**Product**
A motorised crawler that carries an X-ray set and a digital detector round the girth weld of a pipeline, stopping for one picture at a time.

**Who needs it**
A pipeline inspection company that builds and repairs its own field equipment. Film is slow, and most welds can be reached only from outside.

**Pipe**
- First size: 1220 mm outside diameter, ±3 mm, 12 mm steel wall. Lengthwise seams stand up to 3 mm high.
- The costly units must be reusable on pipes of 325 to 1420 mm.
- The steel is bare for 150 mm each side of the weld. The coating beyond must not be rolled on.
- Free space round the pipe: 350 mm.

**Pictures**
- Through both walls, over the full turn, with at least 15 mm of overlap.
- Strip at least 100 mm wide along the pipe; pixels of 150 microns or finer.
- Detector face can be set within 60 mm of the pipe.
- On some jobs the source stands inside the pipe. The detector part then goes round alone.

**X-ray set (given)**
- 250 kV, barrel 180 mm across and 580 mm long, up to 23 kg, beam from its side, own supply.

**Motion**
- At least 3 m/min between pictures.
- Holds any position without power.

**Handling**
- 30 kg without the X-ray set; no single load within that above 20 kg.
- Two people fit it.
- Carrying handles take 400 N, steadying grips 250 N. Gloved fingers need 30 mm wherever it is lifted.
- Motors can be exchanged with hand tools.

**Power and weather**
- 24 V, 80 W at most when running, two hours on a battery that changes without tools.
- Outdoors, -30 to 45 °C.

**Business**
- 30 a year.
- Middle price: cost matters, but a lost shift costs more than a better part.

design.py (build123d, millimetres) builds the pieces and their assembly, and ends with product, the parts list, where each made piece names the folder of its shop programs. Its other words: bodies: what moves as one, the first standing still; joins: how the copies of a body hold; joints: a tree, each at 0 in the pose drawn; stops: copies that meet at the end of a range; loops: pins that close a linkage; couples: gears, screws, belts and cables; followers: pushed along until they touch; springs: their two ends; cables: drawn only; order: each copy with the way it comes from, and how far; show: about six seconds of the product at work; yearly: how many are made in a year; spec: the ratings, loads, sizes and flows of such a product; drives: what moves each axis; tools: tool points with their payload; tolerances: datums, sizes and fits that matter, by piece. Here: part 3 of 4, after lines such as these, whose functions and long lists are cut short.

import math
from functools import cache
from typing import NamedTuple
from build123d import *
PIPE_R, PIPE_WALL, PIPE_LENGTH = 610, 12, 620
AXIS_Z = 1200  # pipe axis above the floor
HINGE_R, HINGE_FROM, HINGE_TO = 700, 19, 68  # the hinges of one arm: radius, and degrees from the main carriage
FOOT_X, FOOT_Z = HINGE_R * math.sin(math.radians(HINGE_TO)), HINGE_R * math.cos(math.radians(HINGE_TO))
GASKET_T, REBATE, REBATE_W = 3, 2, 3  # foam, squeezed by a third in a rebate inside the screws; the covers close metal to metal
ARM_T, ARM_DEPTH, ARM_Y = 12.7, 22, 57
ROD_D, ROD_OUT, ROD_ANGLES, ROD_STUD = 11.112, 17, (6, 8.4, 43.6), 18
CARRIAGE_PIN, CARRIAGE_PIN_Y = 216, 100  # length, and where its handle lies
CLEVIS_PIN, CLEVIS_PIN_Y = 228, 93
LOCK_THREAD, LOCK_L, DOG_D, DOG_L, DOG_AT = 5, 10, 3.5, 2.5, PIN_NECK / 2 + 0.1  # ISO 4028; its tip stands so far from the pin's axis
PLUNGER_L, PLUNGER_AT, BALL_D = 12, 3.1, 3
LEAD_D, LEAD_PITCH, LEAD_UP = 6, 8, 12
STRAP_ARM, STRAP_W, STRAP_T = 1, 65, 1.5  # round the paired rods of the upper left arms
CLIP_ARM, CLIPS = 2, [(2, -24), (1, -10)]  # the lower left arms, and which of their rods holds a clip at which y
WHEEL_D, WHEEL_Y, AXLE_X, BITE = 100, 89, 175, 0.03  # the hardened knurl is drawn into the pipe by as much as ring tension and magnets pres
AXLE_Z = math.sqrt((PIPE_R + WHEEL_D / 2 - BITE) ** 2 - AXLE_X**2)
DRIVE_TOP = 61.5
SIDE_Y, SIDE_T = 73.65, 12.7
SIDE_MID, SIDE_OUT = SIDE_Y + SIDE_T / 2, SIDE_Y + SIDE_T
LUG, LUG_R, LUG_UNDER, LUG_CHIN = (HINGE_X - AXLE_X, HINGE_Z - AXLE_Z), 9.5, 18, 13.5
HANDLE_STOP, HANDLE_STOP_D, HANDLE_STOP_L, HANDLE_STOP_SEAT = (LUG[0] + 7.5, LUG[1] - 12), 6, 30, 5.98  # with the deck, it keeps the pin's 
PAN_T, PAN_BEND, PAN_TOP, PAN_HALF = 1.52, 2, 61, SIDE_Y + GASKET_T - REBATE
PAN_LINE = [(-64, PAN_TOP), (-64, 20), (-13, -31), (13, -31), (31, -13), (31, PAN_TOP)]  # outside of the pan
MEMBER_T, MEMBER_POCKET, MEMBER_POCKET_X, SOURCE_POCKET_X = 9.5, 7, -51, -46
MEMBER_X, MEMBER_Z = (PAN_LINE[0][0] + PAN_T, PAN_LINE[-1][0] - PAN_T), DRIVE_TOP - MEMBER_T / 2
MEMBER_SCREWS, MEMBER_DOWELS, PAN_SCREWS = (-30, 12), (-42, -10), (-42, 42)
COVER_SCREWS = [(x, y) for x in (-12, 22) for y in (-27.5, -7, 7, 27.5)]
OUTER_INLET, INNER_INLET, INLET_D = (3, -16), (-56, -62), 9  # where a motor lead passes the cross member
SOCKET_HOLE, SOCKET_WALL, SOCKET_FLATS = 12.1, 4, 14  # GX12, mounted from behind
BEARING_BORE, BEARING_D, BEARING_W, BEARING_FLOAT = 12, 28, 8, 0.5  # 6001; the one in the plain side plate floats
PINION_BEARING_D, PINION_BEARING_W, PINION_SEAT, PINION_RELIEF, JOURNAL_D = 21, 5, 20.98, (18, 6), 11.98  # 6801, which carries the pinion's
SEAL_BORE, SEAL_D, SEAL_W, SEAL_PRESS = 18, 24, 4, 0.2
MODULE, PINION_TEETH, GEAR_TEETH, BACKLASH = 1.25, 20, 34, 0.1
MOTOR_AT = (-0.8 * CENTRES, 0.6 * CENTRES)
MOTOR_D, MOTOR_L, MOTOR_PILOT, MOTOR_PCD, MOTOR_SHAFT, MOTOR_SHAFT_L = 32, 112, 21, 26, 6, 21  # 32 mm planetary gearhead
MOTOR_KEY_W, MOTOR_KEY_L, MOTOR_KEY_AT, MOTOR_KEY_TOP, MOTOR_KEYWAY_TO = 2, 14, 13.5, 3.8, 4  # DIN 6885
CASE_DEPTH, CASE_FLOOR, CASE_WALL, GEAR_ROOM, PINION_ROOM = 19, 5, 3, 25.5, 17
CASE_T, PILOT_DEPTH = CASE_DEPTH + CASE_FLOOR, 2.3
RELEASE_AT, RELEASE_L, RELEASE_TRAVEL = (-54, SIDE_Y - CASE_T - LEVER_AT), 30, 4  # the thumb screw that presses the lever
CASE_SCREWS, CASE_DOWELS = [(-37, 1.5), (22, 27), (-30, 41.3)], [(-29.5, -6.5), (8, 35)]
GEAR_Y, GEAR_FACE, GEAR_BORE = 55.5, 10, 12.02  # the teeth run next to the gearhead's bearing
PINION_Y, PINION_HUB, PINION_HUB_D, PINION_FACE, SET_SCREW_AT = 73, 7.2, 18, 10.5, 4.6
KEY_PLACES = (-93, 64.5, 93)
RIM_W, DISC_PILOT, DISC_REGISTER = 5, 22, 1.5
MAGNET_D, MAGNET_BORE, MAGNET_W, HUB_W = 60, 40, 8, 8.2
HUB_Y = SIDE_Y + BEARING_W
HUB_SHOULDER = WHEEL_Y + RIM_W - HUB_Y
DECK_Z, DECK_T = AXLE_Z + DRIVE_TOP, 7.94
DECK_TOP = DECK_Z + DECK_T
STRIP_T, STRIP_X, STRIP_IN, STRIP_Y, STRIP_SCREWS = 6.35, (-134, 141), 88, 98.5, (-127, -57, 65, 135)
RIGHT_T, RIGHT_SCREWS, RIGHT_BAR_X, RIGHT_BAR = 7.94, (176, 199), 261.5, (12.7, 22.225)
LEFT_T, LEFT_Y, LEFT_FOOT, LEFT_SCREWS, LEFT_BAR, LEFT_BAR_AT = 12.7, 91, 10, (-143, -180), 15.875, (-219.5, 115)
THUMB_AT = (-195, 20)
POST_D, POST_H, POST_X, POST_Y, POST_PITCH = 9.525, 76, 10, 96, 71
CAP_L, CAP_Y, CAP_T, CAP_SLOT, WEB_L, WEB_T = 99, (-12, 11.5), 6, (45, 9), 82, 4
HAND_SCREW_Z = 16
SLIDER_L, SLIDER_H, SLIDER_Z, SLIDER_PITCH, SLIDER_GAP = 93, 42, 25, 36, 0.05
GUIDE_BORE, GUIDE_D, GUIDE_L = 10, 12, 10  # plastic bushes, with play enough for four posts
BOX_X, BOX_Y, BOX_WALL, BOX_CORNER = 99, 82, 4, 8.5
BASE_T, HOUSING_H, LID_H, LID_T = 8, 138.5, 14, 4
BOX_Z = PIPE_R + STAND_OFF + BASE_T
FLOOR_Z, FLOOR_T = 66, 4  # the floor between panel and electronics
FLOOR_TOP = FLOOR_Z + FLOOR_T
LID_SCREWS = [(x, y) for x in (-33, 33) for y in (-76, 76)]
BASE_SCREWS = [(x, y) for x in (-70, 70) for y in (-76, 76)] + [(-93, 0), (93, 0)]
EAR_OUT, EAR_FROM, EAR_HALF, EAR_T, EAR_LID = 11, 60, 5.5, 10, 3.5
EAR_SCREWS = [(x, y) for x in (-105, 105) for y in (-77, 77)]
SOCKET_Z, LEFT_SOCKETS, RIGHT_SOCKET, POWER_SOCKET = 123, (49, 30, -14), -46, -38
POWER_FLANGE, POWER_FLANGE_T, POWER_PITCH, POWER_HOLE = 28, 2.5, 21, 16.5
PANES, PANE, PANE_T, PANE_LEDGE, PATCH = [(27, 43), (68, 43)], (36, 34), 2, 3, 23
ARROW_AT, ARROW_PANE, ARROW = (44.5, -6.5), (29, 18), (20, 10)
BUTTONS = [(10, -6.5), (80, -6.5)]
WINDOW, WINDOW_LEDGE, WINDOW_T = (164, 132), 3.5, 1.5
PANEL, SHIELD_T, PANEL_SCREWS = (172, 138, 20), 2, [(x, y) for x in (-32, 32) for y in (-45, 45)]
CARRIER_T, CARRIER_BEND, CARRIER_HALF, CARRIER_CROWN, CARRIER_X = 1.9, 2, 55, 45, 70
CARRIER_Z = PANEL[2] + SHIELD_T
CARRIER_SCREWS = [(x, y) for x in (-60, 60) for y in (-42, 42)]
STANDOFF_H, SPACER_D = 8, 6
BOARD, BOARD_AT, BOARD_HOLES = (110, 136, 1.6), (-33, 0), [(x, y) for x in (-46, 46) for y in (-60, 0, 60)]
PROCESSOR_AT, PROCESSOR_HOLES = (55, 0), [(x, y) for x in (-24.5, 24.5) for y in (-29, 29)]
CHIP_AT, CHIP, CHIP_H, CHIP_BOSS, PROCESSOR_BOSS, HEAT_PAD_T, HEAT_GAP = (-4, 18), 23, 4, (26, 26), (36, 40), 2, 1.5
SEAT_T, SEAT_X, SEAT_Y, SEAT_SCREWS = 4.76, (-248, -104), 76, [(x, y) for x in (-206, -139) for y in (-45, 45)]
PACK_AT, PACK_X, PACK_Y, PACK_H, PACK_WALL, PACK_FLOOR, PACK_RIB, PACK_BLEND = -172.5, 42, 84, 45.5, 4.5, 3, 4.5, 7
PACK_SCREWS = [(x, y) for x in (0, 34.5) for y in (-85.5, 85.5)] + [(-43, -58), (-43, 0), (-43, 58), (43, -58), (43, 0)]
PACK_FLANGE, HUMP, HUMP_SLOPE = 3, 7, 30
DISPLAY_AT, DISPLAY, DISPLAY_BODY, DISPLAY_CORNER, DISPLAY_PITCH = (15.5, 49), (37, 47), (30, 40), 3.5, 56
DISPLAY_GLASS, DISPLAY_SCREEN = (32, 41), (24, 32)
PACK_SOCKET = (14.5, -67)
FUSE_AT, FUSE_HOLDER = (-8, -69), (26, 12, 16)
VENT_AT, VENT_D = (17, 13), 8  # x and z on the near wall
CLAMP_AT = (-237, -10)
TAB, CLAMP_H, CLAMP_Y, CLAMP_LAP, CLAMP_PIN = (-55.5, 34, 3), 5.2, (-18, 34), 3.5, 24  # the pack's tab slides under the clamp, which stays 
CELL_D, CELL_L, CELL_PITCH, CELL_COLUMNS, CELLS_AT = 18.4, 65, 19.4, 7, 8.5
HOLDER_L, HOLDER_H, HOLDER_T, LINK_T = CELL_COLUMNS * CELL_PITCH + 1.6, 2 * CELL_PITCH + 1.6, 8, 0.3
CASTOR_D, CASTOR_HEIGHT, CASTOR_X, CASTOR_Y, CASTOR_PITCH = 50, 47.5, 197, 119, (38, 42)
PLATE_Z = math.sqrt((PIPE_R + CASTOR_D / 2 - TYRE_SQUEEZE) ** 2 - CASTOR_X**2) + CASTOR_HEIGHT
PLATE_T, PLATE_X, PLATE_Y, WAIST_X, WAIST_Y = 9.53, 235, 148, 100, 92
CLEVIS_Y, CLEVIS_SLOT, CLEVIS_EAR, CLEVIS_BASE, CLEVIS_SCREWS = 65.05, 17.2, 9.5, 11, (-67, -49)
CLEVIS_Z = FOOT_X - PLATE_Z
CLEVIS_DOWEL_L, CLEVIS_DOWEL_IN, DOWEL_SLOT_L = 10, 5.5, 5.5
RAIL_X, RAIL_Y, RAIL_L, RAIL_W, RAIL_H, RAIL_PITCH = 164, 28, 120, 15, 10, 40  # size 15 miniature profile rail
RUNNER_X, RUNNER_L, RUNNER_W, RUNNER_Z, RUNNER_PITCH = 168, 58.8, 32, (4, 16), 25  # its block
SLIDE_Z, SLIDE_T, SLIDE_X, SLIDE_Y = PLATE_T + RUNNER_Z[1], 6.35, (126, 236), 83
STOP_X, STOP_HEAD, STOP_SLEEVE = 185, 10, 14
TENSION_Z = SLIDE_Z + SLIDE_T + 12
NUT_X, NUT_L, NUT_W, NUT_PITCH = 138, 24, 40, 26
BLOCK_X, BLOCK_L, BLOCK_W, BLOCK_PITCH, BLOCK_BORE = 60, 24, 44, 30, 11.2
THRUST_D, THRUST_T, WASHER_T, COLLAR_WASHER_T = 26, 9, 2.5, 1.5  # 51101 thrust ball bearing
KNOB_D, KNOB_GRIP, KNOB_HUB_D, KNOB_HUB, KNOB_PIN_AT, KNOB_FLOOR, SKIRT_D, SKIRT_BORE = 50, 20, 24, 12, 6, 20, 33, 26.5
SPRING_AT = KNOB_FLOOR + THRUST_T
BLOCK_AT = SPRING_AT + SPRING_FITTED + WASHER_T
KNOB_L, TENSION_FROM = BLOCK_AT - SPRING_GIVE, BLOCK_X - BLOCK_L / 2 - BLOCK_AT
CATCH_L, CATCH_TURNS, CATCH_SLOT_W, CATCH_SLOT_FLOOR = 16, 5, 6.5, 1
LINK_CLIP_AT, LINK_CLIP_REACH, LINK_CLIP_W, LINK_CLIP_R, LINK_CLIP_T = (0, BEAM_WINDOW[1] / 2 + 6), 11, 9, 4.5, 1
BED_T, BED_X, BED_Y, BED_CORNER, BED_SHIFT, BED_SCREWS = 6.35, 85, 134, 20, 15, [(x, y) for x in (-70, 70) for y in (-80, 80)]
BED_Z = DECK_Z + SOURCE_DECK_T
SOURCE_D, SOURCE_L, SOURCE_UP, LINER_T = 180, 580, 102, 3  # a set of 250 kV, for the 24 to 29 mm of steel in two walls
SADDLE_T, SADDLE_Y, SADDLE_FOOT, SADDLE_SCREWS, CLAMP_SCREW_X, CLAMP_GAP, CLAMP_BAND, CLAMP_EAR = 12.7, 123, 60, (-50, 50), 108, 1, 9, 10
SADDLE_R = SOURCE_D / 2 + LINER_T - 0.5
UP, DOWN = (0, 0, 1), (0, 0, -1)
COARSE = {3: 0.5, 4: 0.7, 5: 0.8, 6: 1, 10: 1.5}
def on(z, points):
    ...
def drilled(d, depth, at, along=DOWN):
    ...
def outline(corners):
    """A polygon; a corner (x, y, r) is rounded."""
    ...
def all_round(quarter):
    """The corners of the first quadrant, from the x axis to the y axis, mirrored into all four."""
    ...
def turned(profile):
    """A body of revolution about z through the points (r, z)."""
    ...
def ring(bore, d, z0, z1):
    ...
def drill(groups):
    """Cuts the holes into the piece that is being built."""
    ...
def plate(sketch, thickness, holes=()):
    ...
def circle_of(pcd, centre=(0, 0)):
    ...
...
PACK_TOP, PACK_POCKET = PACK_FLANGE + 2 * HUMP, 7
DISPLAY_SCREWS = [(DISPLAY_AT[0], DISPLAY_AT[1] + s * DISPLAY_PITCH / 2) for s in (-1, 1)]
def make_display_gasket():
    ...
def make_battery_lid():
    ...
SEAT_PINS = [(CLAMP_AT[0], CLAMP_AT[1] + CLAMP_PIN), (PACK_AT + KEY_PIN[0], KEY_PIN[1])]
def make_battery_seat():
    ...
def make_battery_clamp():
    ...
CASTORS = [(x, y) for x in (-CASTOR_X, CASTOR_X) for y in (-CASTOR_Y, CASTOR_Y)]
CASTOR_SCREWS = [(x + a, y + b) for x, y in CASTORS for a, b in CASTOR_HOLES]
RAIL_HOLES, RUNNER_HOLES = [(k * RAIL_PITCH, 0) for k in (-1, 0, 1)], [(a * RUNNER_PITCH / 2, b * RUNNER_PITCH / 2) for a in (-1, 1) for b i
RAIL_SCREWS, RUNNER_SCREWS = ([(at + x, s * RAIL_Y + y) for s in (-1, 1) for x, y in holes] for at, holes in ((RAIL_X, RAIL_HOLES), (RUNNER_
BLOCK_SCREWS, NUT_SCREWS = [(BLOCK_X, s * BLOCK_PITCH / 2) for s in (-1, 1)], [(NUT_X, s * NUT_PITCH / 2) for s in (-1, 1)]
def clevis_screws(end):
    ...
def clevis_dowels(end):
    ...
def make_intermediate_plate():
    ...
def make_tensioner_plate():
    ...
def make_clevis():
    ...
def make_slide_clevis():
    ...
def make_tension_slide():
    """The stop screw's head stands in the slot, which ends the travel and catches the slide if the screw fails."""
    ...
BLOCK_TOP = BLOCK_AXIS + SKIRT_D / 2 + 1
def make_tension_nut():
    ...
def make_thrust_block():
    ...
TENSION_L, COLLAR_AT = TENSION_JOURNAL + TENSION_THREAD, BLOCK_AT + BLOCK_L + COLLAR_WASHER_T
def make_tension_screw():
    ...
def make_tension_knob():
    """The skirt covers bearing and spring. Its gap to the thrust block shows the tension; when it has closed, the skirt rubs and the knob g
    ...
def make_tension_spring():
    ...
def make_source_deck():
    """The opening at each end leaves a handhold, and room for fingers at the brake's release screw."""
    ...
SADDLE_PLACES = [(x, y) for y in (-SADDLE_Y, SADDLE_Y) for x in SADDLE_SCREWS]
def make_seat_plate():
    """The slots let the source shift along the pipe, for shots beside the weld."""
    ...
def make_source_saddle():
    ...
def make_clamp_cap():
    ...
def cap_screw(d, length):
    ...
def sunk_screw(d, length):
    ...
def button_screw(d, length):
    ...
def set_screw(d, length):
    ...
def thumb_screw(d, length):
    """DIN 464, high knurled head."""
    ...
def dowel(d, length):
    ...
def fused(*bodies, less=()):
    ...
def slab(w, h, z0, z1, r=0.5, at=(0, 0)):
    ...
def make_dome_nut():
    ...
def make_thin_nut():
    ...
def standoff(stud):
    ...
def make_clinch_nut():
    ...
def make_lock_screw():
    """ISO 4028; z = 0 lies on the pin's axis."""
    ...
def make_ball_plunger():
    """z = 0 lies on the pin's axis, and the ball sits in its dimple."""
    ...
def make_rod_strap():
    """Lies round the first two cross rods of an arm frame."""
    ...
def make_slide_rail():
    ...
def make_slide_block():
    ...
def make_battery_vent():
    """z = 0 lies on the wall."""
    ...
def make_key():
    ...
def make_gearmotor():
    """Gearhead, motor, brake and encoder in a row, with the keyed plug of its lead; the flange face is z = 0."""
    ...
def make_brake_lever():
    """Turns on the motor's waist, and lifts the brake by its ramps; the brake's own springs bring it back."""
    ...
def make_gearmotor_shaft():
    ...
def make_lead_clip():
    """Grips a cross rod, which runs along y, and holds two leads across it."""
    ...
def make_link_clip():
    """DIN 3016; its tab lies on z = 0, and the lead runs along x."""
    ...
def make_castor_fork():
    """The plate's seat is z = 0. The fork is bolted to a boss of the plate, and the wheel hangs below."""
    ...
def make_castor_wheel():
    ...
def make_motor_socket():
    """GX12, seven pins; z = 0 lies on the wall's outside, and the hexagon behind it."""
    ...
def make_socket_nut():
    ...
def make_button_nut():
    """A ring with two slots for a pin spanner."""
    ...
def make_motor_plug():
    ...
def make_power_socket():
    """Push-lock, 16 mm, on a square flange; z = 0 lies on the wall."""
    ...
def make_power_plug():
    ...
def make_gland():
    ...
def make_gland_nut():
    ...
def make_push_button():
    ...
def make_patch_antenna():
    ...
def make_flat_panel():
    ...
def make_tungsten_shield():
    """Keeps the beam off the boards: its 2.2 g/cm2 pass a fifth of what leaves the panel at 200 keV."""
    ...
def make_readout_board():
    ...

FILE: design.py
def make_processor():
    return fused(board_blank((56, 85, 1.6), PROCESSOR_HOLES), slab(36, 40, 1.6, 12), slab(16, 21, 1.6, 15, at=(0, -32)), slab(12, 12, 1.6, 3.5, at=(8, 32)), slab(12, 6, 1.6, 9, at=(-10, 36)))


def make_display_bezel():
    with BuildPart() as bezel:
        with BuildSketch():
            RectangleRounded(*DISPLAY, 3)
            SlotCenterToCenter(DISPLAY_PITCH, 8, rotation=90)
        extrude(amount=2)
        add(slab(DISPLAY_BODY[0] - 0.6, DISPLAY_BODY[1] - 0.6, -8, 0, DISPLAY_CORNER))
        add(slab(*DISPLAY_GLASS, 1, 2, 1), mode=Mode.SUBTRACT)
        drill([drilled(3.2, 2, on(2, [(0, s * DISPLAY_PITCH / 2) for s in (-1, 1)]))])
    return bezel.part


def make_cell():
    r = CELL_D / 2
    return turned([(0, 0), (r - 0.4, 0), (r, 0.5), (r, 63.3), (r - 0.4, 63.8), (3.3, 63.8), (3.3, CELL_L), (0, CELL_L)])


CELL_GRID = [((k - (CELL_COLUMNS - 1) / 2) * CELL_PITCH, s * CELL_PITCH / 2) for k in range(CELL_COLUMNS) for s in (-1, 1)]


def make_cell_holder():
    return plate(outline(all_round([(HOLDER_L / 2, HOLDER_H / 2, 2)])), HOLDER_T, [drilled(CELL_D + 0.1, HOLDER_T, on(HOLDER_T, CELL_GRID))])


def make_clamp_liner():
    with BuildPart() as liner:
        with BuildSketch():
            Circle(SADDLE_R)
            Circle(SADDLE_R - LINER_T, mode=Mode.SUBTRACT)
            with Locations((0, 12)):
                Rectangle(3 * SADDLE_R, 2 * SADDLE_R, align=(Align.CENTER, Align.MAX), mode=Mode.SUBTRACT)
        extrude(amount=SADDLE_T)
    return liner.part


def make_xray_source():
    """Along z; the beam leaves through the port on -y."""
    r, half = SOURCE_D / 2, SOURCE_L / 2
    end = [(0, half), (r + 8, half, 6), (r + 8, half - 30, 3), (r, half - 30)]
    return fused(turned([*end, *((c[0], -c[1], *c[2:]) for c in reversed(end))]), Rot(90, 0, 0) * turned([(0, 0), (28, 0), (28, r + 8), (20, r + 8), (16, r + 2), (0, r + 2)]))


def make_test_spool():
    """A length of line pipe along z, with the cap of its girth weld."""
    half = PIPE_LENGTH / 2
    return turned([(PIPE_R - PIPE_WALL, -half), (PIPE_R, -half), (PIPE_R, -11), (PIPE_R + 2.5, -4), (PIPE_R + 2.5, 4), (PIPE_R, 11), (PIPE_R, half), (PIPE_R - PIPE_WALL, half)])


def make_spool_stand():
    """A square post on the near end of the spool, with two gussets and a foot."""
    y, top = -PIPE_LENGTH / 2 - 50, AXIS_Z + PIPE_R + 25
    with BuildPart() as stand:
        add(slab(100, 100, 12, top, 8, (0, y)))
        extrude(Pos(0, 0, AXIS_Z + PIPE_R - 36) * outline([(-185, y + 50), (-50, y - 50), (50, y - 50), (185, y + 50)]), 6, dir=UP)
        add(slab(90, 90, 12, top, 4, (0, y)), mode=Mode.SUBTRACT)
        add(slab(700, 760, 0, 12, 20, (0, -60)))
    return stand.part


# ================================================================ places
def along_y(x, y, z, way):
    """A place whose z points along +y or -y."""
    return Location((x, y, z), (-90 * way, 0, 0))


def along_x(x, y, z, way):
    return Location((x, y, z), (0, 90 * way, 0))


def standing(y):
    """For a plate drawn in x and z, which reaches from y toward -y."""
    return along_y(0, y, 0, -1)


SIDES, FLIP = (-1, 1), Rot(180, 0, 0)
TOP = Pos(0, 0, AXIS_Z)
BOTTOM = TOP * Rot(0, 180, 0)
QUARTERS = [carriage * Rot(0, 0, turn) for carriage in (TOP, BOTTOM) for turn in (0, 180)]  # upper right, upper left, lower left, lower right
DRIVES = [q * Pos(AXLE_X, 0, AXLE_Z) for q in QUARTERS]
INLETS = [OUTER_INLET, INNER_INLET]
MEMBERS = [d * Pos(0, 0, DRIVE_TOP - MEMBER_T) for d in DRIVES]
ARMS = [q * Rot(0, HINGE_FROM, 0) * Pos(0, 0, HINGE_R) for q in QUARTERS]
CLIP_PLACES = [ARMS[CLIP_ARM] * Pos(ARM_RODS[rod][0], y, ARM_RODS[rod][1]) * Rot(0, ROD_ANGLES[rod], 0) for rod, y in CLIPS]
MESH = -math.degrees(math.atan2(MOTOR_AT[1], MOTOR_AT[0]))
AXLES = [d * along_y(0, 0, 0, 1) * Rot(0, 0, MESH + (MESH + 180 / PINION_TEETH) * PINION_TEETH / GEAR_TEETH) for d in DRIVES]
WHEELS = [a * turn for a in AXLES for turn in (FLIP, Location())]
MAGNET_WHEELS, SPOKED_WHEELS = WHEELS[:4], WHEELS[4:]
RELEASES = [d * Pos(*RELEASE_AT, DRIVE_TOP + RELEASE_TRAVEL) for d in DRIVES[2:]]
MOTORS = [d * along_y(MOTOR_AT[0], SIDE_Y - CASE_T, MOTOR_AT[1], 1) for d in DRIVES]
MOTOR_TURNS = (0, -90, 0, 0)  # the left motor's plug faces the inner inlet
PINIONS = [d * along_y(MOTOR_AT[0], 0, MOTOR_AT[1], 1) * Rot(0, 0, 180) for d in DRIVES]
DECK, DECK_FACE = TOP * Pos(0, 0, DECK_Z), TOP * Pos(0, 0, DECK_TOP)
GUIDES = [DECK_FACE * Pos(POST_X, s * POST_Y) * Rot(0, 0, 90 - 90 * s) for s in SIDES]
BOX = TOP * Pos(0, 0, BOX_Z)
LID = BOX * Pos(0, 0, HOUSING_H)
LID_FACE, PANE_SEAT = LID * Pos(0, 0, LID_H), LID * Pos(0, 0, LID_H - PANE_T)
BASE = BOX * Pos(0, 0, -BASE_T)
BOX_SOCKETS = [*(BOX * along_x(-BOX_X, y, SOCKET_Z, -1) for y in LEFT_SOCKETS), BOX * along_x(BOX_X, RIGHT_SOCKET, SOCKET_Z, 1)]
SOURCE_SOCKETS = [DRIVES[2] * along_x(*at, 1) for at in PAN_SOCKET_PLACES]
MOTOR_SOCKETS = BOX_SOCKETS + [p * Pos(0, 0, SOCKET_WALL - PAN_T) for p in SOURCE_SOCKETS]
LINK_GLANDS = [d * along_x(*at, -1) for d, at in zip(DRIVES[2:], (LEFT_LINK, RIGHT_LINK))]
PACK = DECK_FACE * Pos(PACK_AT, 0, SEAT_T)
PACK_LID = PACK * Pos(0, 0, PACK_H)
POWER_SOCKETS = [BOX * along_x(-BOX_X, POWER_SOCKET, SOCKET_Z, -1), PACK_LID * Pos(*PACK_SOCKET, PACK_FLANGE)]
CELLS = PACK * Pos(0, CELLS_AT, PACK_FLOOR + HOLDER_H / 2) * Rot(0, 90, 0) * Rot(0, 0, 90)
RIGHT, LEFT = [TOP * Rot(0, 0, turn) * Rot(0, 90, 0) * Pos(0, 0, PLATE_Z) for turn in (0, 180)]
FEET = [side * Rot(0, 0, turn) * Pos(FOOT_Z, 0, CLEVIS_Z) for side, turn in ((RIGHT, 180), (LEFT, 180), (LEFT, 0), (RIGHT, 0))]  # in the order of the quarters
FOOT_HANDLES = (-1, 1, -1, 1)  # the handles of the clevis pins all lie on the far side
TENSION = LEFT * along_x(TENSION_FROM, 0, TENSION_Z, 1)
BED = BOTTOM * Pos(0, 0, BED_Z)
LINK_CLIP = BED * Pos(*LINK_CLIP_AT)
SOURCE = BED * Pos(0, 0, BED_T + SOURCE_UP)
CLAMPS = [SOURCE * standing(s * SADDLE_Y + SADDLE_T / 2) for s in SIDES]

if __name__ == "__main__":
    plunger, lock_screw, brake_lever = make_ball_plunger(), make_lock_screw(), make_brake_lever()
    dome_nut, key, clinch_nut, cell, lead_clip = make_dome_nut(), make_key(), make_clinch_nut(), make_cell(), make_lead_clip()
    board_standoff, panel_standoff, spacer = standoff(6), standoff(8), ring(3.2, SPACER_D, 0, SHIELD_T)
    motor, motor_shaft, fork, castor_wheel, liner = make_gearmotor(), make_gearmotor_shaft(), make_castor_fork(), make_castor_wheel(), make_clamp_liner()
    socket, plug, power_socket, power_plug, gland = make_motor_socket(), make_motor_plug(), make_power_socket(), make_power_plug(), make_gland()
    inner_ring, outer_ring = ring(BEARING_BORE, 17.1, 0, BEARING_W), ring(17.2, BEARING_D, 0, BEARING_W)
    seal, magnet, washer = ring(SEAL_BORE, SEAL_D + SEAL_PRESS, 0, SEAL_W), ring(MAGNET_BORE, MAGNET_D, 0, MAGNET_W), ring(13, 24, 0, WASHER_T)
    button, thin_nut, holder = make_push_button(), make_thin_nut(), make_cell_holder()
    cell_link, end_link = slab(CELL_PITCH + 10, CELL_PITCH + 10, 0, LINK_T, 3), slab(10, CELL_PITCH + 10, 0, LINK_T, 3)
    socket_nut, gland_nut, button_nut, rail, runner = make_socket_nut(), make_gland_nut(), make_button_nut(), make_slide_rail(), make_slide_block()
    pinion_inner, pinion_outer = ring(BEARING_BORE, 14.9, 0, PINION_BEARING_W), ring(15, PINION_BEARING_D, 0, PINION_BEARING_W)
    guide_bush, thrust_ring = ring(GUIDE_BORE, GUIDE_D + 0.06, -GUIDE_L / 2, GUIDE_L / 2), ring(12, THRUST_D, 0, THRUST_T / 2)
    plug_latch, plug_ring, button_ring, bed_washer = slab(3.5, 9.6, 13.2, 32.8, 1, (12.25, 0)), ring(22, 25.6, 35, 37.5), ring(13, 20, 1, 2), ring(6.4, 12, 0, 1.6)

    assembly = Compound(children=[
        TOP * standing(0) * make_test_spool(),  # Test spool-1
        make_spool_stand(),  # Spool stand-1

        *[d * standing(-SIDE_Y) * make_plain_side_plate() for d in DRIVES],  # Plain side plate
        *[d * standing(SIDE_OUT) * make_gear_side_plate() for d in DRIVES],  # Gear side plate
        *[d * standing(y) * make_pan_gasket() for d in DRIVES for y in (-SIDE_Y, SIDE_Y + GASKET_T)],  # Pan gasket
        MEMBERS[0] * make_right_cross_member(),  # Right cross member-1
        MEMBERS[1] * make_left_cross_member(),  # Left cross member-1
        *[m * make_cross_member() for m in MEMBERS[2:]],  # Cross member
        *[m * Pos(*inlet) * ring(LEAD_D, INLET_D + 0.2, 0, MEMBER_T) for m, inlet in zip(MEMBERS[:2], INLETS)],  # Grommet
        *[d * along_y(x, s * (SIDE_Y - 6), MEMBER_Z, s) * dowel(4, 16) for d in DRIVES for s in SIDES for x in MEMBER_DOWELS],  # Side plate dowel
        *[d * along_y(x, s * SIDE_OUT, MEMBER_Z, s) * cap_screw(4, 20) for d in DRIVES for s in SIDES for x in MEMBER_SCREWS],  # Side plate screw
        *[d * along_y(0, s * SIDE_Y, 0, s) * outer_ring for d in DRIVES for s in SIDES],  # Bearing outer ring
        *[d * along_y(0, s * SIDE_Y, 0, s) * inner_ring for d in DRIVES for s in SIDES],  # Bearing inner ring
        *[d * along_y(MOTOR_AT[0], SIDE_Y, MOTOR_AT[1], 1) * pinion_outer for d in DRIVES],  # Pinion bearing outer ring
        *[d * along_y(MOTOR_AT[0], SIDE_Y, MOTOR_AT[1], 1) * pinion_inner for d in DRIVES],  # Pinion bearing inner ring
        *[d * along_y(0, s * SIDE_OUT, 0, -s) * seal for d in DRIVES for s in SIDES],  # Shaft seal
        *[d * standing(SIDE_Y) * make_gear_case() for d in DRIVES],  # Gear case
        *[d * along_y(x, SIDE_Y - 6, z, 1) * dowel(4, 16) for d in DRIVES for x, z in CASE_DOWELS],  # Gear case dowel
        *[d * along_y(x, SIDE_OUT, z, 1) * sunk_screw(4, 25) for d in DRIVES for x, z in CASE_SCREWS],  # Gear case screw
        *[m * Rot(0, 0, turn) * motor for m, turn in zip(MOTORS, MOTOR_TURNS)],  # Gearmotor
        *[p * Pos(0, 0, SIDE_Y - CASE_T) * motor_shaft for p in PINIONS],  # Gearmotor shaft
        *[d * along_y(MOTOR_AT[0], RELEASE_AT[1], MOTOR_AT[1], -1) * brake_lever for d in DRIVES[2:]],  # Brake lever
        *[r * thumb_screw(6, RELEASE_L) for r in RELEASES],  # Release screw
        *[d * along_y(x, SIDE_Y - CASE_DEPTH, z, 1) * sunk_screw(3, 10) for d in DRIVES for x, z in MOTOR_SCREWS],  # Motor screw with thread lock
        *[p * Pos(0, 0, PINION_Y) * FLIP * make_pinion() for p in PINIONS],  # Pinion
        *[p * along_x(MOTOR_KEY_TOP + 5, 0, SET_SCREW_Y, 1) * set_screw(4, 5) for p in PINIONS],  # Pinion set screw with thread lock
        *[d * along_x(KEY_HOLE[0], SET_SCREW_Y, KEY_HOLE[1], 1) * ring(0, KEY_HOLE_D + 0.2, 0, CASE_WALL) for d in DRIVES],  # Gear case plug
        *[a * make_axle() for a in AXLES],  # Axle
        *[a * Pos(0, 0, z) * key for a in AXLES for z in KEY_PLACES],  # Key
        *[a * Pos(0, 0, GEAR_Y) * make_gear() for a in AXLES],  # Gear
        *[w * Pos(0, 0, HUB_Y) * make_wheel_hub() for w in WHEELS],  # Wheel hub
        *[w * Pos(0, 0, HUB_Y + HUB_SHOULDER) * FLIP * make_inner_wheel_disc() for w in MAGNET_WHEELS],  # Inner wheel disc
        *[w * Pos(0, 0, HUB_Y + HUB_SHOULDER) * magnet for w in MAGNET_WHEELS],  # Wheel magnet
        *[w * Pos(0, 0, HUB_Y + HUB_FACE) * make_outer_wheel_disc() for w in MAGNET_WHEELS],  # Outer wheel disc
        *[w * Pos(0, 0, HUB_Y + HUB_SHOULDER) * FLIP * make_inner_spoked_disc() for w in SPOKED_WHEELS],  # Inner spoked disc
        *[w * Pos(0, 0, HUB_Y + HUB_FACE) * make_outer_spoked_disc() for w in SPOKED_WHEELS],  # Outer spoked disc
        *[w * Pos(x, y, HUB_Y + HUB_FACE + RIM_W) * sunk_screw(4, 18) for w in WHEELS for x, y in WHEEL_SCREWS],  # Wheel screw with thread lock
        *[w * Pos(0, 0, HUB_Y + HUB_FACE + RIM_W) * sunk_screw(5, 16) for w in WHEELS],  # Axle screw with thread lock
        *[d * make_drive_pan() for d in DRIVES[:2]],  # Drive pan
        DRIVES[2] * make_left_source_pan(),  # Left source pan-1
        DRIVES[3] * make_right_source_pan(),  # Right source pan-1
        *[p * Pos(0, 0, -PAN_T) * FLIP * Rot(0, 0, 30) * gland_nut for p in LINK_GLANDS],  # Gland nut
        *[d * along_x(PAN_LINE[k][0], y, MEMBER_Z, s) * button_screw(3, 6) for d in DRIVES for k, s in ((0, -1), (-1, 1)) for y in PAN_SCREWS],  # Pan screw with thread lock

        DECK * make_deck(),  # Deck-1
        *[DECK_FACE * Pos(x, y) * cap_screw(5, 20) for x, y in RIGHT_DRIVE_SCREWS],  # Deck screw
        *[DECK_FACE * Pos(x, y) * sunk_screw(5, 20) for x, y in LEFT_DRIVE_SCREWS],  # Sunk deck screw
        DECK * Pos(0, 0, -STRIP_T) * make_flat_handle(),  # Flat handle-1
        DECK * Pos(0, 0, -STRIP_T) * make_edge_strip(),  # Edge strip-1
        *[DECK_FACE * Pos(x, y) * cap_screw(5, 14) for x, y in STRIP_PLACES],  # Strip screw
        DECK * make_drive_cover(),  # Drive cover-1
        *[DECK_FACE * Pos(AXLE_X + x, y) * sunk_screw(4, 16) for x, y in COVER_SCREWS],  # Cover screw
        *[p * gland for p in (DECK_FACE * Pos(*RIGHT_GLAND), DECK_FACE * Pos(*LEFT_GLAND), *LINK_GLANDS)],  # Cable gland
        *[DECK * standing(s * UPRIGHT_Y + RIGHT_T / 2) * make_right_upright() for s in SIDES],  # Right upright
        *[DECK * Pos(AXLE_X + x, y, -MEMBER_T) * FLIP * sunk_screw(4, 16) for x, y in UPRIGHT_SCREWS],  # Right upright screw
        DECK * Pos(RIGHT_BAR_X, 0, RIGHT_BAR_Z) * make_right_handle_bar(),  # Right handle bar-1
        *[DECK * along_y(RIGHT_BAR_X, s * (RIGHT_BAR_HALF + RIGHT_T), RIGHT_BAR_Z + z, s) * cap_screw(4, 16) for s in SIDES for z in RIGHT_BAR_SCREWS],  # Right bar screw
        DECK_FACE * standing(-LEFT_Y) * make_near_left_upright(),  # Near left upright-1
        DECK_FACE * standing(LEFT_Y + LEFT_T) * make_far_left_upright(),  # Far left upright-1
        *[DECK_FACE * Pos(LEFT_SCREWS[0], s * LEFT_MID, LEFT_FOOT) * cap_screw(5, 16) for s in SIDES],  # Upright foot screw
        *[DECK * Pos(LEFT_SCREWS[1], s * LEFT_MID) * FLIP * sunk_screw(5, 20) for s in SIDES],  # Left upright screw
        DECK_FACE * Pos(LEFT_BAR_AT[0], 0, LEFT_BAR_AT[1]) * Rot(0, 30, 0) * make_left_handle_bar(),  # Left handle bar-1
        *[DECK_FACE * along_y(LEFT_BAR_AT[0], s * (LEFT_Y + LEFT_T), LEFT_BAR_AT[1], s) * sunk_screw(6, 25) for s in SIDES],  # Left bar screw
        *[DECK_FACE * Pos(x, y) * make_guide_post() for x, y in POSTS],  # Guide post
        *[DECK * Pos(x, y, -STRIP_T) * FLIP * cap_screw(5, 20) for x, y in POSTS],  # Post screw
        *[g * make_cap_bracket() for g in GUIDES],  # Cap bracket
        *[DECK_FACE * Pos(x, y, POST_H + CAP_T) * cap_screw(5, 16) for x, y in POSTS],  # Cap bracket screw
        *[g * along_y(0, CAP_Y[1], HAND_SCREW_Z, 1) * thumb_screw(6, 16) for g in GUIDES],  # Hand screw

        BOX * make_detector_housing(),  # Detector housing-1
        *[g * Pos(0, 0, SLIDER_Z) * make_slider() for g in GUIDES],  # Slider
        *[g * along_y(s * SLIDER_PITCH / 2, SLIDER_Y[0] + SLIDER_GRIP, HAND_SCREW_Z, 1) * cap_screw(5, 20) for g in GUIDES for s in SIDES],  # Slider screw
        *[g * Pos(x, y, SLIDER_Z + s * (SLIDER_H - GUIDE_L) / 2) * guide_bush for g in GUIDES for s in SIDES for x, y in POST_PAIR],  # Guide bush
        BOX * slab(CHIP, CHIP, CHIP_BOSS_Z - HEAT_PAD_T, CHIP_BOSS_Z, 1.5, CHIP_AT),  # Readout thermal pad-1
        BOX * slab(*PROCESSOR_BOSS, PROCESSOR_BOSS_Z, PROCESSOR_BOSS_Z + HEAT_PAD_T, 3, PROCESSOR_AT),  # Processor thermal pad-1
        BOX * make_flat_panel(),  # Flat panel-1
        BOX * Pos(0, 0, PANEL[2]) * make_tungsten_shield(),  # Tungsten shield-1
        BOX * Pos(0, 0, CARRIER_Z) * make_panel_carrier(),  # Panel carrier-1
        *[BOX * Pos(x, y, FLOOR_Z - CARRIER_T) * FLIP * clinch_nut for x, y in CARRIER_SCREWS],  # Clinch nut
        *[BOX * Pos(x, y, FLOOR_TOP) * cap_screw(3, 8) for x, y in CARRIER_SCREWS],  # Carrier screw
        *[BOX * Pos(x, y, PANEL[2]) * spacer for x, y in PANEL_SCREWS],  # Shield spacer
        *[BOX * Pos(x, y, CARRIER_Z + CARRIER_T) * panel_standoff for x, y in PANEL_SCREWS],  # Panel standoff
        *[BOX * Pos(x, y, FLOOR_TOP) * board_standoff for x, y in BOARD_POSTS + PROCESSOR_POSTS],  # Standoff
        BOX * Pos(0, 0, READOUT_Z) * make_readout_board(),  # Readout board-1
        BOX * Pos(*BOARD_AT, FLOOR_TOP + STANDOFF_H) * make_control_board(),  # Control board-1
        BOX * Pos(*PROCESSOR_AT, FLOOR_TOP + STANDOFF_H) * make_processor(),  # Processor module-1
        *[BOX * Pos(x, y, z + STANDOFF_H + BOARD[2]) * button_screw(3, 6) for x, y, z in on(READOUT_Z - STANDOFF_H, PANEL_SCREWS) + on(FLOOR_TOP, BOARD_POSTS + PROCESSOR_POSTS)],  # Board screw
        BOX * Pos(0, 0, -REBATE) * make_base_gasket(),  # Base gasket-1
        BASE * make_base_frame(),  # Base frame-1
        BASE * slab(*(size + 2 * WINDOW_LEDGE - 0.6 for size in WINDOW), WINDOW_SEAT, WINDOW_SEAT + WINDOW_T, 7),  # Entrance window-1
        *[BASE * Pos(x, y) * FLIP * sunk_screw(3, 16) for x, y in BASE_SCREWS],  # Base screw
        LID * Pos(0, 0, REBATE - GASKET_T) * make_lid_gasket(),  # Lid gasket-1
        LID * make_detector_lid(),  # Detector lid-1
        *[LID_FACE * Pos(x, y) * button_screw(3, 20) for x, y in LID_SCREWS],  # Lid screw
        *[LID * Pos(x, y, EAR_LID) * cap_screw(3, 10) for x, y in EAR_SCREWS],  # Ear screw
        PANE_SEAT * Pos(*PANES[0]) * make_antenna_frame(),  # Antenna frame-1
        PANE_SEAT * Pos(*PANES[0]) * make_patch_antenna(),  # Patch antenna-1
        PANE_SEAT * Pos(*PANES[1]) * make_radio_window(),  # Radio window-1
        PANE_SEAT * Pos(*PANES[1]) * slab(25, 25, -1.5, 0, 2),  # Wi-Fi antenna-1
        PANE_SEAT * Pos(*ARROW_AT, PANE_T - MASK_T) * make_arrow_frame(),  # Arrow frame-1

        PANE_SEAT * Pos(*ARROW_AT) * make_arrow_lens(),  # Arrow lens-1
        PANE_SEAT * Pos(*ARROW_AT) * slab(22, 11, -5, 0, 3.5),  # Arrow lamp-1
        *[LID_FACE * Pos(x, y) * button for x, y in BUTTONS],  # Push button
        *[LID_FACE * Pos(x, y) * button_ring for x, y in BUTTONS],  # Button light ring
        *[LID_FACE * Pos(x, y) * button_nut for x, y in BUTTONS],  # Button nut
        *[p * socket for p in MOTOR_SOCKETS],  # Motor socket
        *[p * socket_nut for p in BOX_SOCKETS + SOURCE_SOCKETS],  # Socket nut with thread lock
        *[p * plug for p in MOTOR_SOCKETS],  # Motor plug
        *[p * power_socket for p in POWER_SOCKETS],  # Power socket
        *[p * Pos(x, y, POWER_FLANGE_T) * button_screw(3, 6) for p in POWER_SOCKETS for x, y in flange_screws(0, 0)],  # Socket screw with sealant
        *[p * power_plug for p in POWER_SOCKETS],  # Power plug
        *[p * plug_latch for p in POWER_SOCKETS],  # Power plug latch
        *[p * plug_ring for p in POWER_SOCKETS],  # Power plug ring

        DECK_FACE * make_battery_seat(),  # Battery seat-1
        *[DECK_FACE * Pos(x, y, SEAT_T) * sunk_screw(5, 12) for x, y in SEAT_SCREWS],  # Seat screw
        *[DECK_FACE * Pos(x, y) * dowel(4, 10) for x, y in SEAT_PINS],  # Seat dowel
        DECK_FACE * Pos(*CLAMP_AT, SEAT_T) * make_battery_clamp(),  # Battery clamp-1
        DECK_FACE * Pos(*CLAMP_AT, SEAT_T + CLAMP_H) * sunk_screw(4, 10),  # Battery clamp screw-1
        DECK_FACE * along_y(THUMB_AT[0], -LEFT_Y - LEFT_T, THUMB_AT[1], -1) * thumb_screw(4, 18),  # Battery thumb screw-1
        PACK * make_battery_case(),  # Battery case-1
        PACK * along_y(VENT_AT[0], -PACK_Y, VENT_AT[1], -1) * make_battery_vent(),  # Battery vent-1
        PACK * Pos(0, 0, PACK_FLOOR) * make_cell_cage(),  # Cell cage-1
        *[CELLS * Pos(0, 0, s * (CELL_L / 2 - 6) - HOLDER_T / 2) * holder for s in SIDES],  # Cell holder
        *[CELLS * Pos(x, y) * Rot(180 * (k // 2 % 2), 0, 0) * Pos(0, 0, -CELL_L / 2) * cell for k, (x, y) in enumerate(CELL_GRID)],  # Cell
        *[CELLS * Pos(CELL_GRID[2 * k][0] + CELL_PITCH / 2, 0) * Rot(180 * (k % 2), 0, 0) * Pos(0, 0, CELL_L / 2) * cell_link for k in range(CELL_COLUMNS - 1)],  # Cell link
        *[CELLS * Pos(s * CELL_GRID[-1][0], 0) * Rot(90 - 90 * s, 0, 0) * Pos(0, 0, CELL_L / 2) * end_link for s in SIDES],  # End link
        PACK * slab(*FUSE_HOLDER[:2], PACK_FLOOR, PACK_FLOOR + FUSE_HOLDER[2], 2, FUSE_AT),  # Fuse holder-1
        PACK_LID * slab(44, 58, PACK_POCKET - 6, PACK_POCKET, 2, (4.5, -4)),  # Protection board-1
        PACK_LID * Pos(0, 0, -REBATE) * make_battery_gasket(),  # Battery gasket-1
        PACK_LID * make_battery_lid(),  # Battery lid-1
        *[PACK_LID * Pos(x, y, PACK_FLANGE) * cap_screw(3, 10) for x, y in PACK_SCREWS],  # Battery lid screw
        PACK_LID * Pos(*DISPLAY_AT, PACK_TOP - REBATE) * make_display_gasket(),  # Display gasket-1
        PACK_LID * Pos(*DISPLAY_AT, PACK_TOP) * make_display_bezel(),  # Charge display-1
        PACK_LID * Pos(*DISPLAY_AT, PACK_TOP) * fused(slab(*DISPLAY_GLASS, 1, 1.8, 1), less=[slab(*DISPLAY_SCREEN, 1, 2)]),  # Display rim-1
        PACK_LID * Pos(*DISPLAY_AT, PACK_TOP) * slab(*DISPLAY_SCREEN, 1, 1.6),  # Display screen-1
        *[PACK_LID * Pos(x, y, PACK_TOP + 2) * button_screw(3, 6) for x, y in DISPLAY_SCREWS],  # Display screw

        *[a * standing(s * (ARM_Y + ARM_T / 2) + ARM_T / 2) * make_arm() for a in ARMS for s in SIDES],  # Arm
        *[a * along_y(x, s * (ARM_Y + ARM_T), z, s) * make_hinge_bush() for a in ARMS for s in SIDES for x, z in ARM_HINGES],  # Hinge bush
        *[a * along_y(x, 0, z, 1) * make_cross_rod() for a in ARMS for x, z in ARM_RODS],  # Cross rod
        *[a * along_y(x, s * (ARM_Y + ARM_T), z, s) * dome_nut for a in ARMS for s in SIDES for x, z in ARM_RODS],  # Dome nut with thread lock
        *[place * lead_clip for place in CLIP_PLACES],  # Lead clip
        ARMS[STRAP_ARM] * make_rod_strap(),  # Rod strap-1
        *[d * along_y(LUG[0], CARRIAGE_PIN_Y, LUG[1], 1) * make_carriage_pin() for d in DRIVES],  # Carriage pin
        *[d * Pos(LUG[0], -SIDE_MID, LUG[1]) * FLIP * lock_screw for d in DRIVES],  # Lug lock screw
        *[d * Pos(LUG[0], SIDE_MID, LUG[1]) * FLIP * plunger for d in DRIVES],  # Lug plunger
        *[d * along_y(HANDLE_STOP[0], SIDE_Y, HANDLE_STOP[1], 1) * dowel(HANDLE_STOP_D, HANDLE_STOP_L) for d in DRIVES],  # Handle stop
        *[f * along_y(0, s * CLEVIS_PIN_Y, 0, s) * Rot(0, 0, 90 * s) * make_clevis_pin() for f, s in zip(FEET, FOOT_HANDLES)],  # Clevis pin
        *[f * Pos(0, -s * CLEVIS_LOCK_Y) * FLIP * lock_screw for f, s in zip(FEET, FOOT_HANDLES)],  # Clevis lock screw
        *[f * Pos(0, -s * CLEVIS_DETENT_Y) * FLIP * plunger for f, s in zip(FEET, FOOT_HANDLES)],  # Clevis plunger

        RIGHT * make_intermediate_plate(),  # Intermediate plate-1
        LEFT * make_tensioner_plate(),  # Tensioner plate-1
        *[side * Pos(x, y) * fork for side in (RIGHT, LEFT) for x, y in CASTORS],  # Castor fork
        *[side * along_y(x, y, -CASTOR_HEIGHT, 1) * castor_wheel for side in (RIGHT, LEFT) for x, y in CASTORS],  # Castor wheel
        *[side * Pos(x, y, -2) * FLIP * cap_screw(5, 8) for side in (RIGHT, LEFT) for x, y in CASTOR_SCREWS],  # Castor screw with thread lock
        *[FEET[k] * standing(s * CLEVIS_Y) * make_clevis() for k in (0, 3, 1) for s in SIDES],  # Clevis
        *[side * Pos(x, y) * FLIP * cap_screw(5, 20) for side, end in ((RIGHT, -1), (RIGHT, 1), (LEFT, -1)) for x, y in clevis_screws(end)],  # Clevis screw
        *[side * Pos(x, y, PLATE_T - CLEVIS_DOWEL_IN) * dowel(4, CLEVIS_DOWEL_L) for side, end in ((RIGHT, -1), (RIGHT, 1), (LEFT, -1)) for x, y in clevis_dowels(end)],  # Clevis dowel
        *[LEFT * Pos(RAIL_X, s * RAIL_Y, PLATE_T) * rail for s in SIDES],  # Slide rail
        *[LEFT * Pos(x, y) * FLIP * cap_screw(4, 16) for x, y in RAIL_SCREWS],  # Rail screw with thread lock
        *[LEFT * Pos(RUNNER_X, s * RAIL_Y, PLATE_T) * runner for s in SIDES],  # Slide block
        LEFT * Pos(0, 0, SLIDE_Z) * make_tension_slide(),  # Tension slide-1
        *[LEFT * Pos(x, y, SLIDE_Z + SLIDE_T) * cap_screw(3, 10) for x, y in RUNNER_SCREWS],  # Slide block screw with thread lock
        *[FEET[2] * standing(s * CLEVIS_Y) * make_slide_clevis() for s in SIDES],  # Slide clevis
        *[LEFT * Pos(x, y, SLIDE_Z + SLIDE_T) * cap_screw(5, 16) for x, y in clevis_screws(1)],  # Slide clevis screw
        *[LEFT * Pos(x, y, SLIDE_Z + CLEVIS_DOWEL_IN) * FLIP * dowel(4, CLEVIS_DOWEL_L) for x, y in clevis_dowels(1)],  # Slide clevis dowel
        LEFT * Pos(NUT_X, 0, SLIDE_Z + SLIDE_T) * make_tension_nut(),  # Tension nut-1
        *[LEFT * Pos(x, y, SLIDE_Z) * FLIP * sunk_screw(5, 16) for x, y in NUT_SCREWS],  # Slide screw
        LEFT * Pos(STOP_X, 0, PLATE_T) * ring(6.4, 12, 0, STOP_SLEEVE),  # Stop sleeve-1
        LEFT * Pos(STOP_X, 0, PLATE_T + STOP_SLEEVE) * cap_screw(6, 20),  # Stop screw-1
        LEFT * Pos(BLOCK_X, 0, PLATE_T) * make_thrust_block(),  # Thrust block-1
        *[LEFT * Pos(x, y) * FLIP * cap_screw(5, 20) for x, y in BLOCK_SCREWS],  # Thrust block screw
        LEFT * Pos(BLOCK_X, 0, PLATE_T + BLOCK_TOP) * thumb_screw(6, CATCH_L),  # Tension catch-1
        TENSION * make_tension_screw(),  # Tension screw-1
        TENSION * make_tension_knob(),  # Tension knob-1
        TENSION * along_x(-KNOB_HUB_D / 2, 0, KNOB_PIN_AT, 1) * dowel(4, KNOB_HUB_D),  # Knob pin-1
        TENSION * Pos(0, 0, KNOB_FLOOR) * thrust_ring,  # Thrust bearing shaft ring-1
        TENSION * Pos(0, 0, KNOB_FLOOR + THRUST_T / 2) * thrust_ring,  # Thrust bearing housing ring-1
        TENSION * Pos(0, 0, SPRING_AT) * make_tension_spring(),  # Tension spring-1
        TENSION * Pos(0, 0, BLOCK_AT - WASHER_T) * washer,  # Spring washer-1
        TENSION * ring(12, 24, COLLAR_AT - COLLAR_WASHER_T, COLLAR_AT),  # Collar washer-1
        *[TENSION * Pos(0, 0, COLLAR_AT + z) * thin_nut for z in (0, 5)],  # Collar nut

        BOTTOM * Pos(0, 0, DECK_Z) * make_source_deck(),  # Source deck-1
        *[BED * Pos(x, y) * cap_screw(5, 20) for x, y in RIGHT_DRIVE_SCREWS + LEFT_DRIVE_SCREWS],  # Source deck screw
        LINK_CLIP * make_link_clip(),  # Link lead clip-1
        LINK_CLIP * Pos(0, 0, LINK_CLIP_T) * cap_screw(4, 6),  # Link clip screw with thread lock-1
        BED * make_seat_plate(),  # Seat plate-1
        *[BED * Pos(x, y, BED_T) * bed_washer for x, y in BED_SCREWS],  # Seat plate washer
        *[BED * Pos(x, y, BED_T + 1.6) * cap_screw(6, 14) for x, y in BED_SCREWS],  # Seat plate screw
        *[c * make_source_saddle() for c in CLAMPS],  # Source saddle
        *[BED * Pos(x, y) * FLIP * sunk_screw(6, 16) for x, y in SADDLE_PLACES],  # Saddle screw
        *[c * Rot(0, 0, turn) * liner for turn in (180, 0) for c in CLAMPS],  # Clamp liner
        *[c * make_clamp_cap() for c in CLAMPS],  # Clamp cap
        *[SOURCE * Pos(k * CLAMP_SCREW_X, s * SADDLE_Y, CLAMP_GAP / 2 + CLAMP_EAR) * cap_screw(6, 25) for s in SIDES for k in SIDES],  # Clamp screw
        SOURCE * standing(0) * make_xray_source(),  # X-ray source-1
    ])


# ================================================================ product
SILVER, BLUE, BLACK, STEEL = "aluminium", "#1243a8 paint", "#1c1c20 paint", "stainless steel"
PLATE, SHEET, FREE = "aluminium 6061-T6", "aluminium 5052-H32", "stainless steel 303"
MADE = {
    (PLATE, SILVER): "Plain side plate, Gear side plate, Gear case, Wheel hub, Deck, Flat handle, Edge strip, Drive cover, Right upright, Right handle bar, Near left upright, Far left upright, "
                     "Left handle bar, Cap bracket, Battery case, Battery lid, Arm, Intermediate plate, Tensioner plate, Clevis, Slide clevis, Tension slide, Thrust block, "
                     "Tension knob, Source deck, Seat plate, Source saddle, Clamp cap",
    (PLATE, BLUE): "Detector housing, Detector lid, Base frame, Slider",
    (PLATE, BLACK): "Cross member, Left cross member, Right cross member, Battery seat, Battery clamp",
    (SHEET, BLACK): "Drive pan, Left source pan, Right source pan",
    (SHEET, "aluminium"): "Panel carrier",
    (FREE, STEEL): "Axle, Guide post, Tension screw",
    ("stainless steel 304", STEEL): "Carriage pin, Clevis pin, Tension spring",  # hard-drawn; the pins' rod yields at 600 MPa or more
    ("steel C45", "steel"): "Gear, Pinion",
    ("case-hardening steel 16MnCr5", "blackened steel"): "Inner wheel disc, Outer wheel disc, Inner spoked disc, Outer spoked disc",
    ("aluminium 7075-T6", "#c9a94a aluminium"): "Cross rod",  # anodised in a brass tone
    ("brass C360", "brass"): "Tension nut",
    ("phosphor bronze", "bronze"): "Hinge bush",
    ("acrylic", "#12164a plastic"): "Antenna frame, Radio window, Arrow frame",
    ("acrylic", "#38a8ff plastic"): "Arrow lens",
    ("foam", "black rubber"): "Lid gasket, Base gasket, Battery gasket, Display gasket, Pan gasket",  # closed-cell silicone sponge with an adhesive back
    ("FR4", "green plastic"): "Control board",
    ("ABS V0", "black plastic"): "Cell cage",
}
STANDARD = {  # screws, nuts and pins in A2 stainless
    "ISO4762 M3x8": "Carrier screw",
    "ISO4762 M3x10": "Ear screw, Battery lid screw, Slide block screw with thread lock",
    "ISO4762 M4x6": "Link clip screw with thread lock",
    "ISO4762 M4x16": "Right bar screw, Rail screw with thread lock",
    "ISO4762 M4x20": "Side plate screw",
    "ISO4762 M5x8": "Castor screw with thread lock",
    "ISO4762 M5x14": "Strip screw",
    "ISO4762 M5x16": "Upright foot screw, Cap bracket screw, Slide clevis screw",
    "ISO4762 M5x20": "Deck screw, Slider screw, Thrust block screw, Source deck screw, Post screw, Clevis screw",
    "ISO4762 M6x14": "Seat plate screw",
    "ISO4762 M6x20": "Stop screw",
    "ISO4762 M6x25": "Clamp screw",
    "ISO10642 M3x10": "Motor screw with thread lock",
    "ISO10642 M3x16": "Base screw",
    "ISO10642 M4x10": "Battery clamp screw",
    "ISO10642 M4x16": "Cover screw, Right upright screw",
    "ISO10642 M4x18": "Wheel screw with thread lock",
    "ISO10642 M4x25": "Gear case screw",
    "ISO10642 M5x12": "Seat screw",
    "ISO10642 M5x16": "Axle screw with thread lock, Slide screw",
    "ISO10642 M5x20": "Sunk deck screw, Left upright screw",
    "ISO10642 M6x16": "Saddle screw",
    "ISO10642 M6x25": "Left bar screw",
    "ISO7380 M3x6": "Pan screw with thread lock, Board screw, Display screw, Socket screw with sealant",
    "ISO7380 M3x20": "Lid screw",
    "ISO4026 M4x5": "Pinion set screw with thread lock",
    "ISO2338 4x10": "Seat dowel, Clevis dowel, Slide clevis dowel",
    "ISO2338 4x16": "Side plate dowel, Gear case dowel",
    "ISO2338 4x24": "Knob pin",
    "ISO2338 6x30": "Handle stop",
    "ISO7089 M6": "Seat plate washer",
    "ISO7089 M12": "Spring washer",
    "ISO4035 M10": "Collar nut",
    "DIN1587 M5": "Dome nut with thread lock",
    "CLINCH M3": "Clinch nut",
    "BEARING 6001": "Bearing outer ring, Bearing inner ring",  # these and the next are sealed, with C3 clearance and grease for -30 C
    "BEARING 6801": "Pinion bearing outer ring, Pinion bearing inner ring",
}


def thread(male, d, z0, z1, at=(0, 0), pitch=0):
    return {"male": male, "d": d, "pitch": pitch or COARSE[d], "from": [*at, z0], "to": [*at, z1]}


def bought(name, finish, grams, *threads, **more):
    return {"bought": name, "finish": finish, "grams": grams, **({"threads": list(threads)} if threads else {}), **more}


SCANNER_GRAMS, SPOOL_GRAMS, STAND_GRAMS = 30000, 222000, 77000
GEARMOTOR = "DC gearmotor 24 V 15 W, 3.2 N m at 22 rpm, 32 mm planetary head 132:1 with keyed shaft, with spring-applied brake 0.1 N m on the motor and an optional lever to release it, encoder and suppression capacitors"
CASTOR, POWER_PLUG = "fixed castor, polyurethane wheel 50 x 18, 60 kg, for -30 C", "push-lock cable plug LP-16, 2 poles, 10 A, IP67"
BUTTON, DISPLAY_UNIT = "latching push button switch 22 mm, 24 V 10 A, IP67, with its seal and a 5 V light ring", "battery charge display 8 to 63 V, sealed"
PLUNGER = bought("ball plunger M5 x 12 with a sprung 3 mm ball, 15 to 22 N, stainless, with thread lock", STEEL, 1.2, thread(True, LOCK_THREAD, PLUNGER_AT + PLUNGER_L, PLUNGER_AT))
LOCK_SCREW = bought("dog-point set screw ISO 4028 M5 x 10, stainless, with thread lock", STEEL, 1, thread(True, LOCK_THREAD, DOG_AT + LOCK_L, DOG_AT + DOG_L))
RAIL = "miniature profile rail size 15 x 120, tapped from below, with a sealed long ball block, stainless"
THRUST_BEARING = bought("thrust ball bearing 51101, 12 x 26 x 9, stainless", STEEL, 11)
BOUGHT = {
    "Test spool": bought("line pipe 1220 x 12 with a girth weld", "#7d7472 paint", SPOOL_GRAMS, material="mild steel S235"),
    "Spool stand": bought("welded stand for the test spool", "#3c3432 paint", STAND_GRAMS, material="mild steel S235"),
    "X-ray source": bought("portable X-ray set 250 kV 3 mA with its own supply and interlocks", "#d8b020 paint", 20000, prop=True),
    "Gearmotor": bought(GEARMOTOR, "dark grey paint", 400, *(thread(False, 3, 0, -6, p) for p in circle_of(MOTOR_PCD))),
    "Gearmotor shaft": bought(GEARMOTOR, "steel", 6),
    "Brake lever": bought(GEARMOTOR, "steel", 12),
    "Release screw": bought("knurled thumb screw DIN 464 M6 x 30, stainless, with an all-round polyamide coat that seals and brakes its thread", STEEL, 31, thread(True, 6, 0, -RELEASE_L)),
    "Shaft seal": bought("shaft lip seal 18 x 24 x 4", "black rubber", 2, material="rubber NBR"),
    "Grommet": bought("cable grommet for a 6 mm lead in a 9 mm hole", "black rubber", 0.3, material="rubber EPDM"),
    "Gear case plug": bought("blanking plug for a 5 mm hole", "black rubber", 0.1, material="rubber NBR"),
    "Lead clip": bought("snap-on clip for an 11 mm rod and two leads of 6 mm", "black plastic", 3, material="PA6"),
    "Link lead clip": bought("P-clip DIN 3016 for a 6 mm lead, 9 wide, stainless, with a rubber lining", STEEL, 2),
    "Rod strap": bought("hook-and-loop strap 65 wide", "#22243a fabric", 8, material="fabric"),
    "Key": bought("parallel key DIN 6885 A 4 x 4 x 12", "steel", 2, material="steel C45"),
    "Wheel magnet": bought("NdFeB ring magnet 60 x 40 x 8, epoxy coated", "black plastic", 94),
    "Lug plunger": PLUNGER,
    "Clevis plunger": PLUNGER,
    "Lug lock screw": LOCK_SCREW,
    "Clevis lock screw": LOCK_SCREW,
    "Slide rail": bought(RAIL, STEEL, 127, *(thread(False, 4, 0, 7, p) for p in RAIL_HOLES)),
    "Slide block": bought(RAIL, STEEL, 92, *(thread(False, 3, RUNNER_Z[1], RUNNER_Z[1] - 4.5, p) for p in RUNNER_HOLES)),
    "Stop sleeve": bought("spacer sleeve 6.4 x 12 x 14, stainless", STEEL, 9, material=FREE),
    "Thrust bearing shaft ring": THRUST_BEARING,
    "Thrust bearing housing ring": THRUST_BEARING,
    "Collar washer": bought("PTFE thrust washer 12 x 24 x 1.5", "white plastic", 1, material="PTFE"),
    "Guide bush": bought("plastic plain bush 10 x 12 x 10, self-lubricating", "#d8d0a0 plastic", 0.5, material="acetal (POM)"),
    "Hand screw": bought("knurled thumb screw DIN 464 M6 x 16, stainless", STEEL, 28, thread(True, 6, 0, -16)),
    "Tension catch": bought("knurled thumb screw DIN 464 M6 x 16, stainless, with an all-round polyamide coat that brakes its thread", STEEL, 28, thread(True, 6, 0, -CATCH_L)),
    "Battery thumb screw": bought("knurled thumb screw DIN 464 M4 x 18, stainless", STEEL, 9, thread(True, 4, 0, -18)),
    "Castor fork": bought(CASTOR, "zinc steel", 90),
    "Castor wheel": bought(CASTOR, "#3a3a3c rubber", 35, material="TPU"),  # a polyurethane tyre on a polyamide hub
    "Cable gland": bought("cable gland M10 x 1 for 4 to 6.5 mm, nickel-plated brass", "chrome", 10, thread(True, 10, 0, -6, pitch=1)),
    "Gland nut": bought("lock nut M10 x 1 for a cable gland, nickel-plated brass", "chrome", 2, thread(False, 10, 0, 2.8, pitch=1)),
    # A socket has its lead soldered on at the bench, goes through its wall from behind, and is held by the nut that it comes with.
    "Motor socket": bought("panel socket GX12 for rear mounting, with its seal, 7 pins, 3 A", "chrome", 6, thread(True, 12, 8, -SOCKET_WALL, pitch=1)),
    "Socket nut with thread lock": bought("panel nut M12 x 1, nickel-plated brass", "chrome", 1, thread(False, 12, 0, 1.8, pitch=1)),
    "Motor plug": bought("keyed cable plug GX12, 7 pins, 3 A", "chrome", 12, thread(False, 12, 2, 8, pitch=1)),
    "Power socket": bought("push-lock flange socket LP-16 with its gasket, 2 poles, 10 A, IP67", "black plastic", 12),
    "Power plug": bought(POWER_PLUG, "black plastic", 24, material="PA6"),
    "Power plug latch": bought(POWER_PLUG, "chrome", 3),
    "Power plug ring": bought(POWER_PLUG, "#3c8ce0 plastic", 1),
    "Push button": bought(BUTTON, STEEL, 28, thread(True, 22, 0, -10, pitch=1)),
    "Button light ring": bought(BUTTON, "#30c8ff plastic", 1),
    "Button nut": bought("slotted ring nut M22 x 1", STEEL, 4, thread(False, 22, -LID_T, -LID_T - 3, pitch=1)),
    "Flat panel": bought("X-ray flat panel sensor 128 x 160 mm, 125 micron, with CsI scintillator", "dark grey paint", 600, *(thread(False, 3, PANEL[2], PANEL[2] - 6, p) for p in PANEL_SCREWS)),
    "Tungsten shield": bought("tungsten-filled polyamide shielding sheet 2 mm, 11 g/cm3, cut to size", "dark grey plastic", 479),
    "Entrance window": bought("carbon laminate 1.5 mm, cut to size", "black plastic", 55),
    "Readout board": bought("16-bit panel readout module 12 V 8 W", "green plastic", 60),
    "Processor module": bought("single-board computer 5 V 6 W with storage, Wi-Fi and satellite receiver", "green plastic", 70),
    "Readout thermal pad": bought("thermal pad 23 x 23 x 2, 5 W/mK, self-adhesive", "#8898b0 rubber", 3, material="silicone"),
    "Processor thermal pad": bought("thermal pad 36 x 40 x 2, 5 W/mK, self-adhesive", "#8898b0 rubber", 9, material="silicone"),
    "Standoff": bought("hexagon spacer M3 x 8, male and female, brass", "brass", 2, thread(True, 3, 0, -6), thread(False, 3, STANDOFF_H, 2)),
    "Panel standoff": bought("hexagon spacer M3 x 8 with a stud of 8, brass", "brass", 2, thread(True, 3, 0, -8), thread(False, 3, STANDOFF_H, 2)),
    "Shield spacer": bought("spacer ring 3.2 x 6 x 2, brass", "brass", 0.3, material="brass C360"),
    "Patch antenna": bought("satellite patch antenna 23 x 23", "#6aa0e8 plastic", 10),
    "Wi-Fi antenna": bought("Wi-Fi antenna 25 x 25, self-adhesive", "green plastic", 2),
    "Arrow lamp": bought("LED backlight 5 V 0.1 W", "white plastic", 2),
    "Cell": bought("low-temperature lithium NCA cell 18650, 3.6 V 3.5 Ah, 10 A, for discharge from -40 to 60 C, in a nickel-plated steel can", "green plastic", 47, material="steel DC01"),
    "Cell holder": bought("spacer frame for 2 x 7 cells 18650", "black plastic", 15, material="ABS"),
    "Cell link": bought("nickel-plated tab for four cells", "steel", 2, material="steel DC01"),
    "End link": bought("nickel-plated tab for two cells", "steel", 0.7, material="steel DC01"),
    "Protection board": bought("battery protection board with balancer and thermistor, for 7S2P lithium cells, 24 V 7 Ah, 7 A", "green plastic", 22),
    "Fuse holder": bought("holder with a mini blade fuse 7.5 A 32 V", "black plastic", 8, material="PA6"),
    "Battery vent": bought("pressure relief vent M8 x 1 with membrane and seal, opens at 0.3 bar", "black plastic", 2, thread(True, VENT_D, 0, -6, pitch=1), material="PA6"),
    "Charge display": bought(DISPLAY_UNIT, "black plastic", 16),
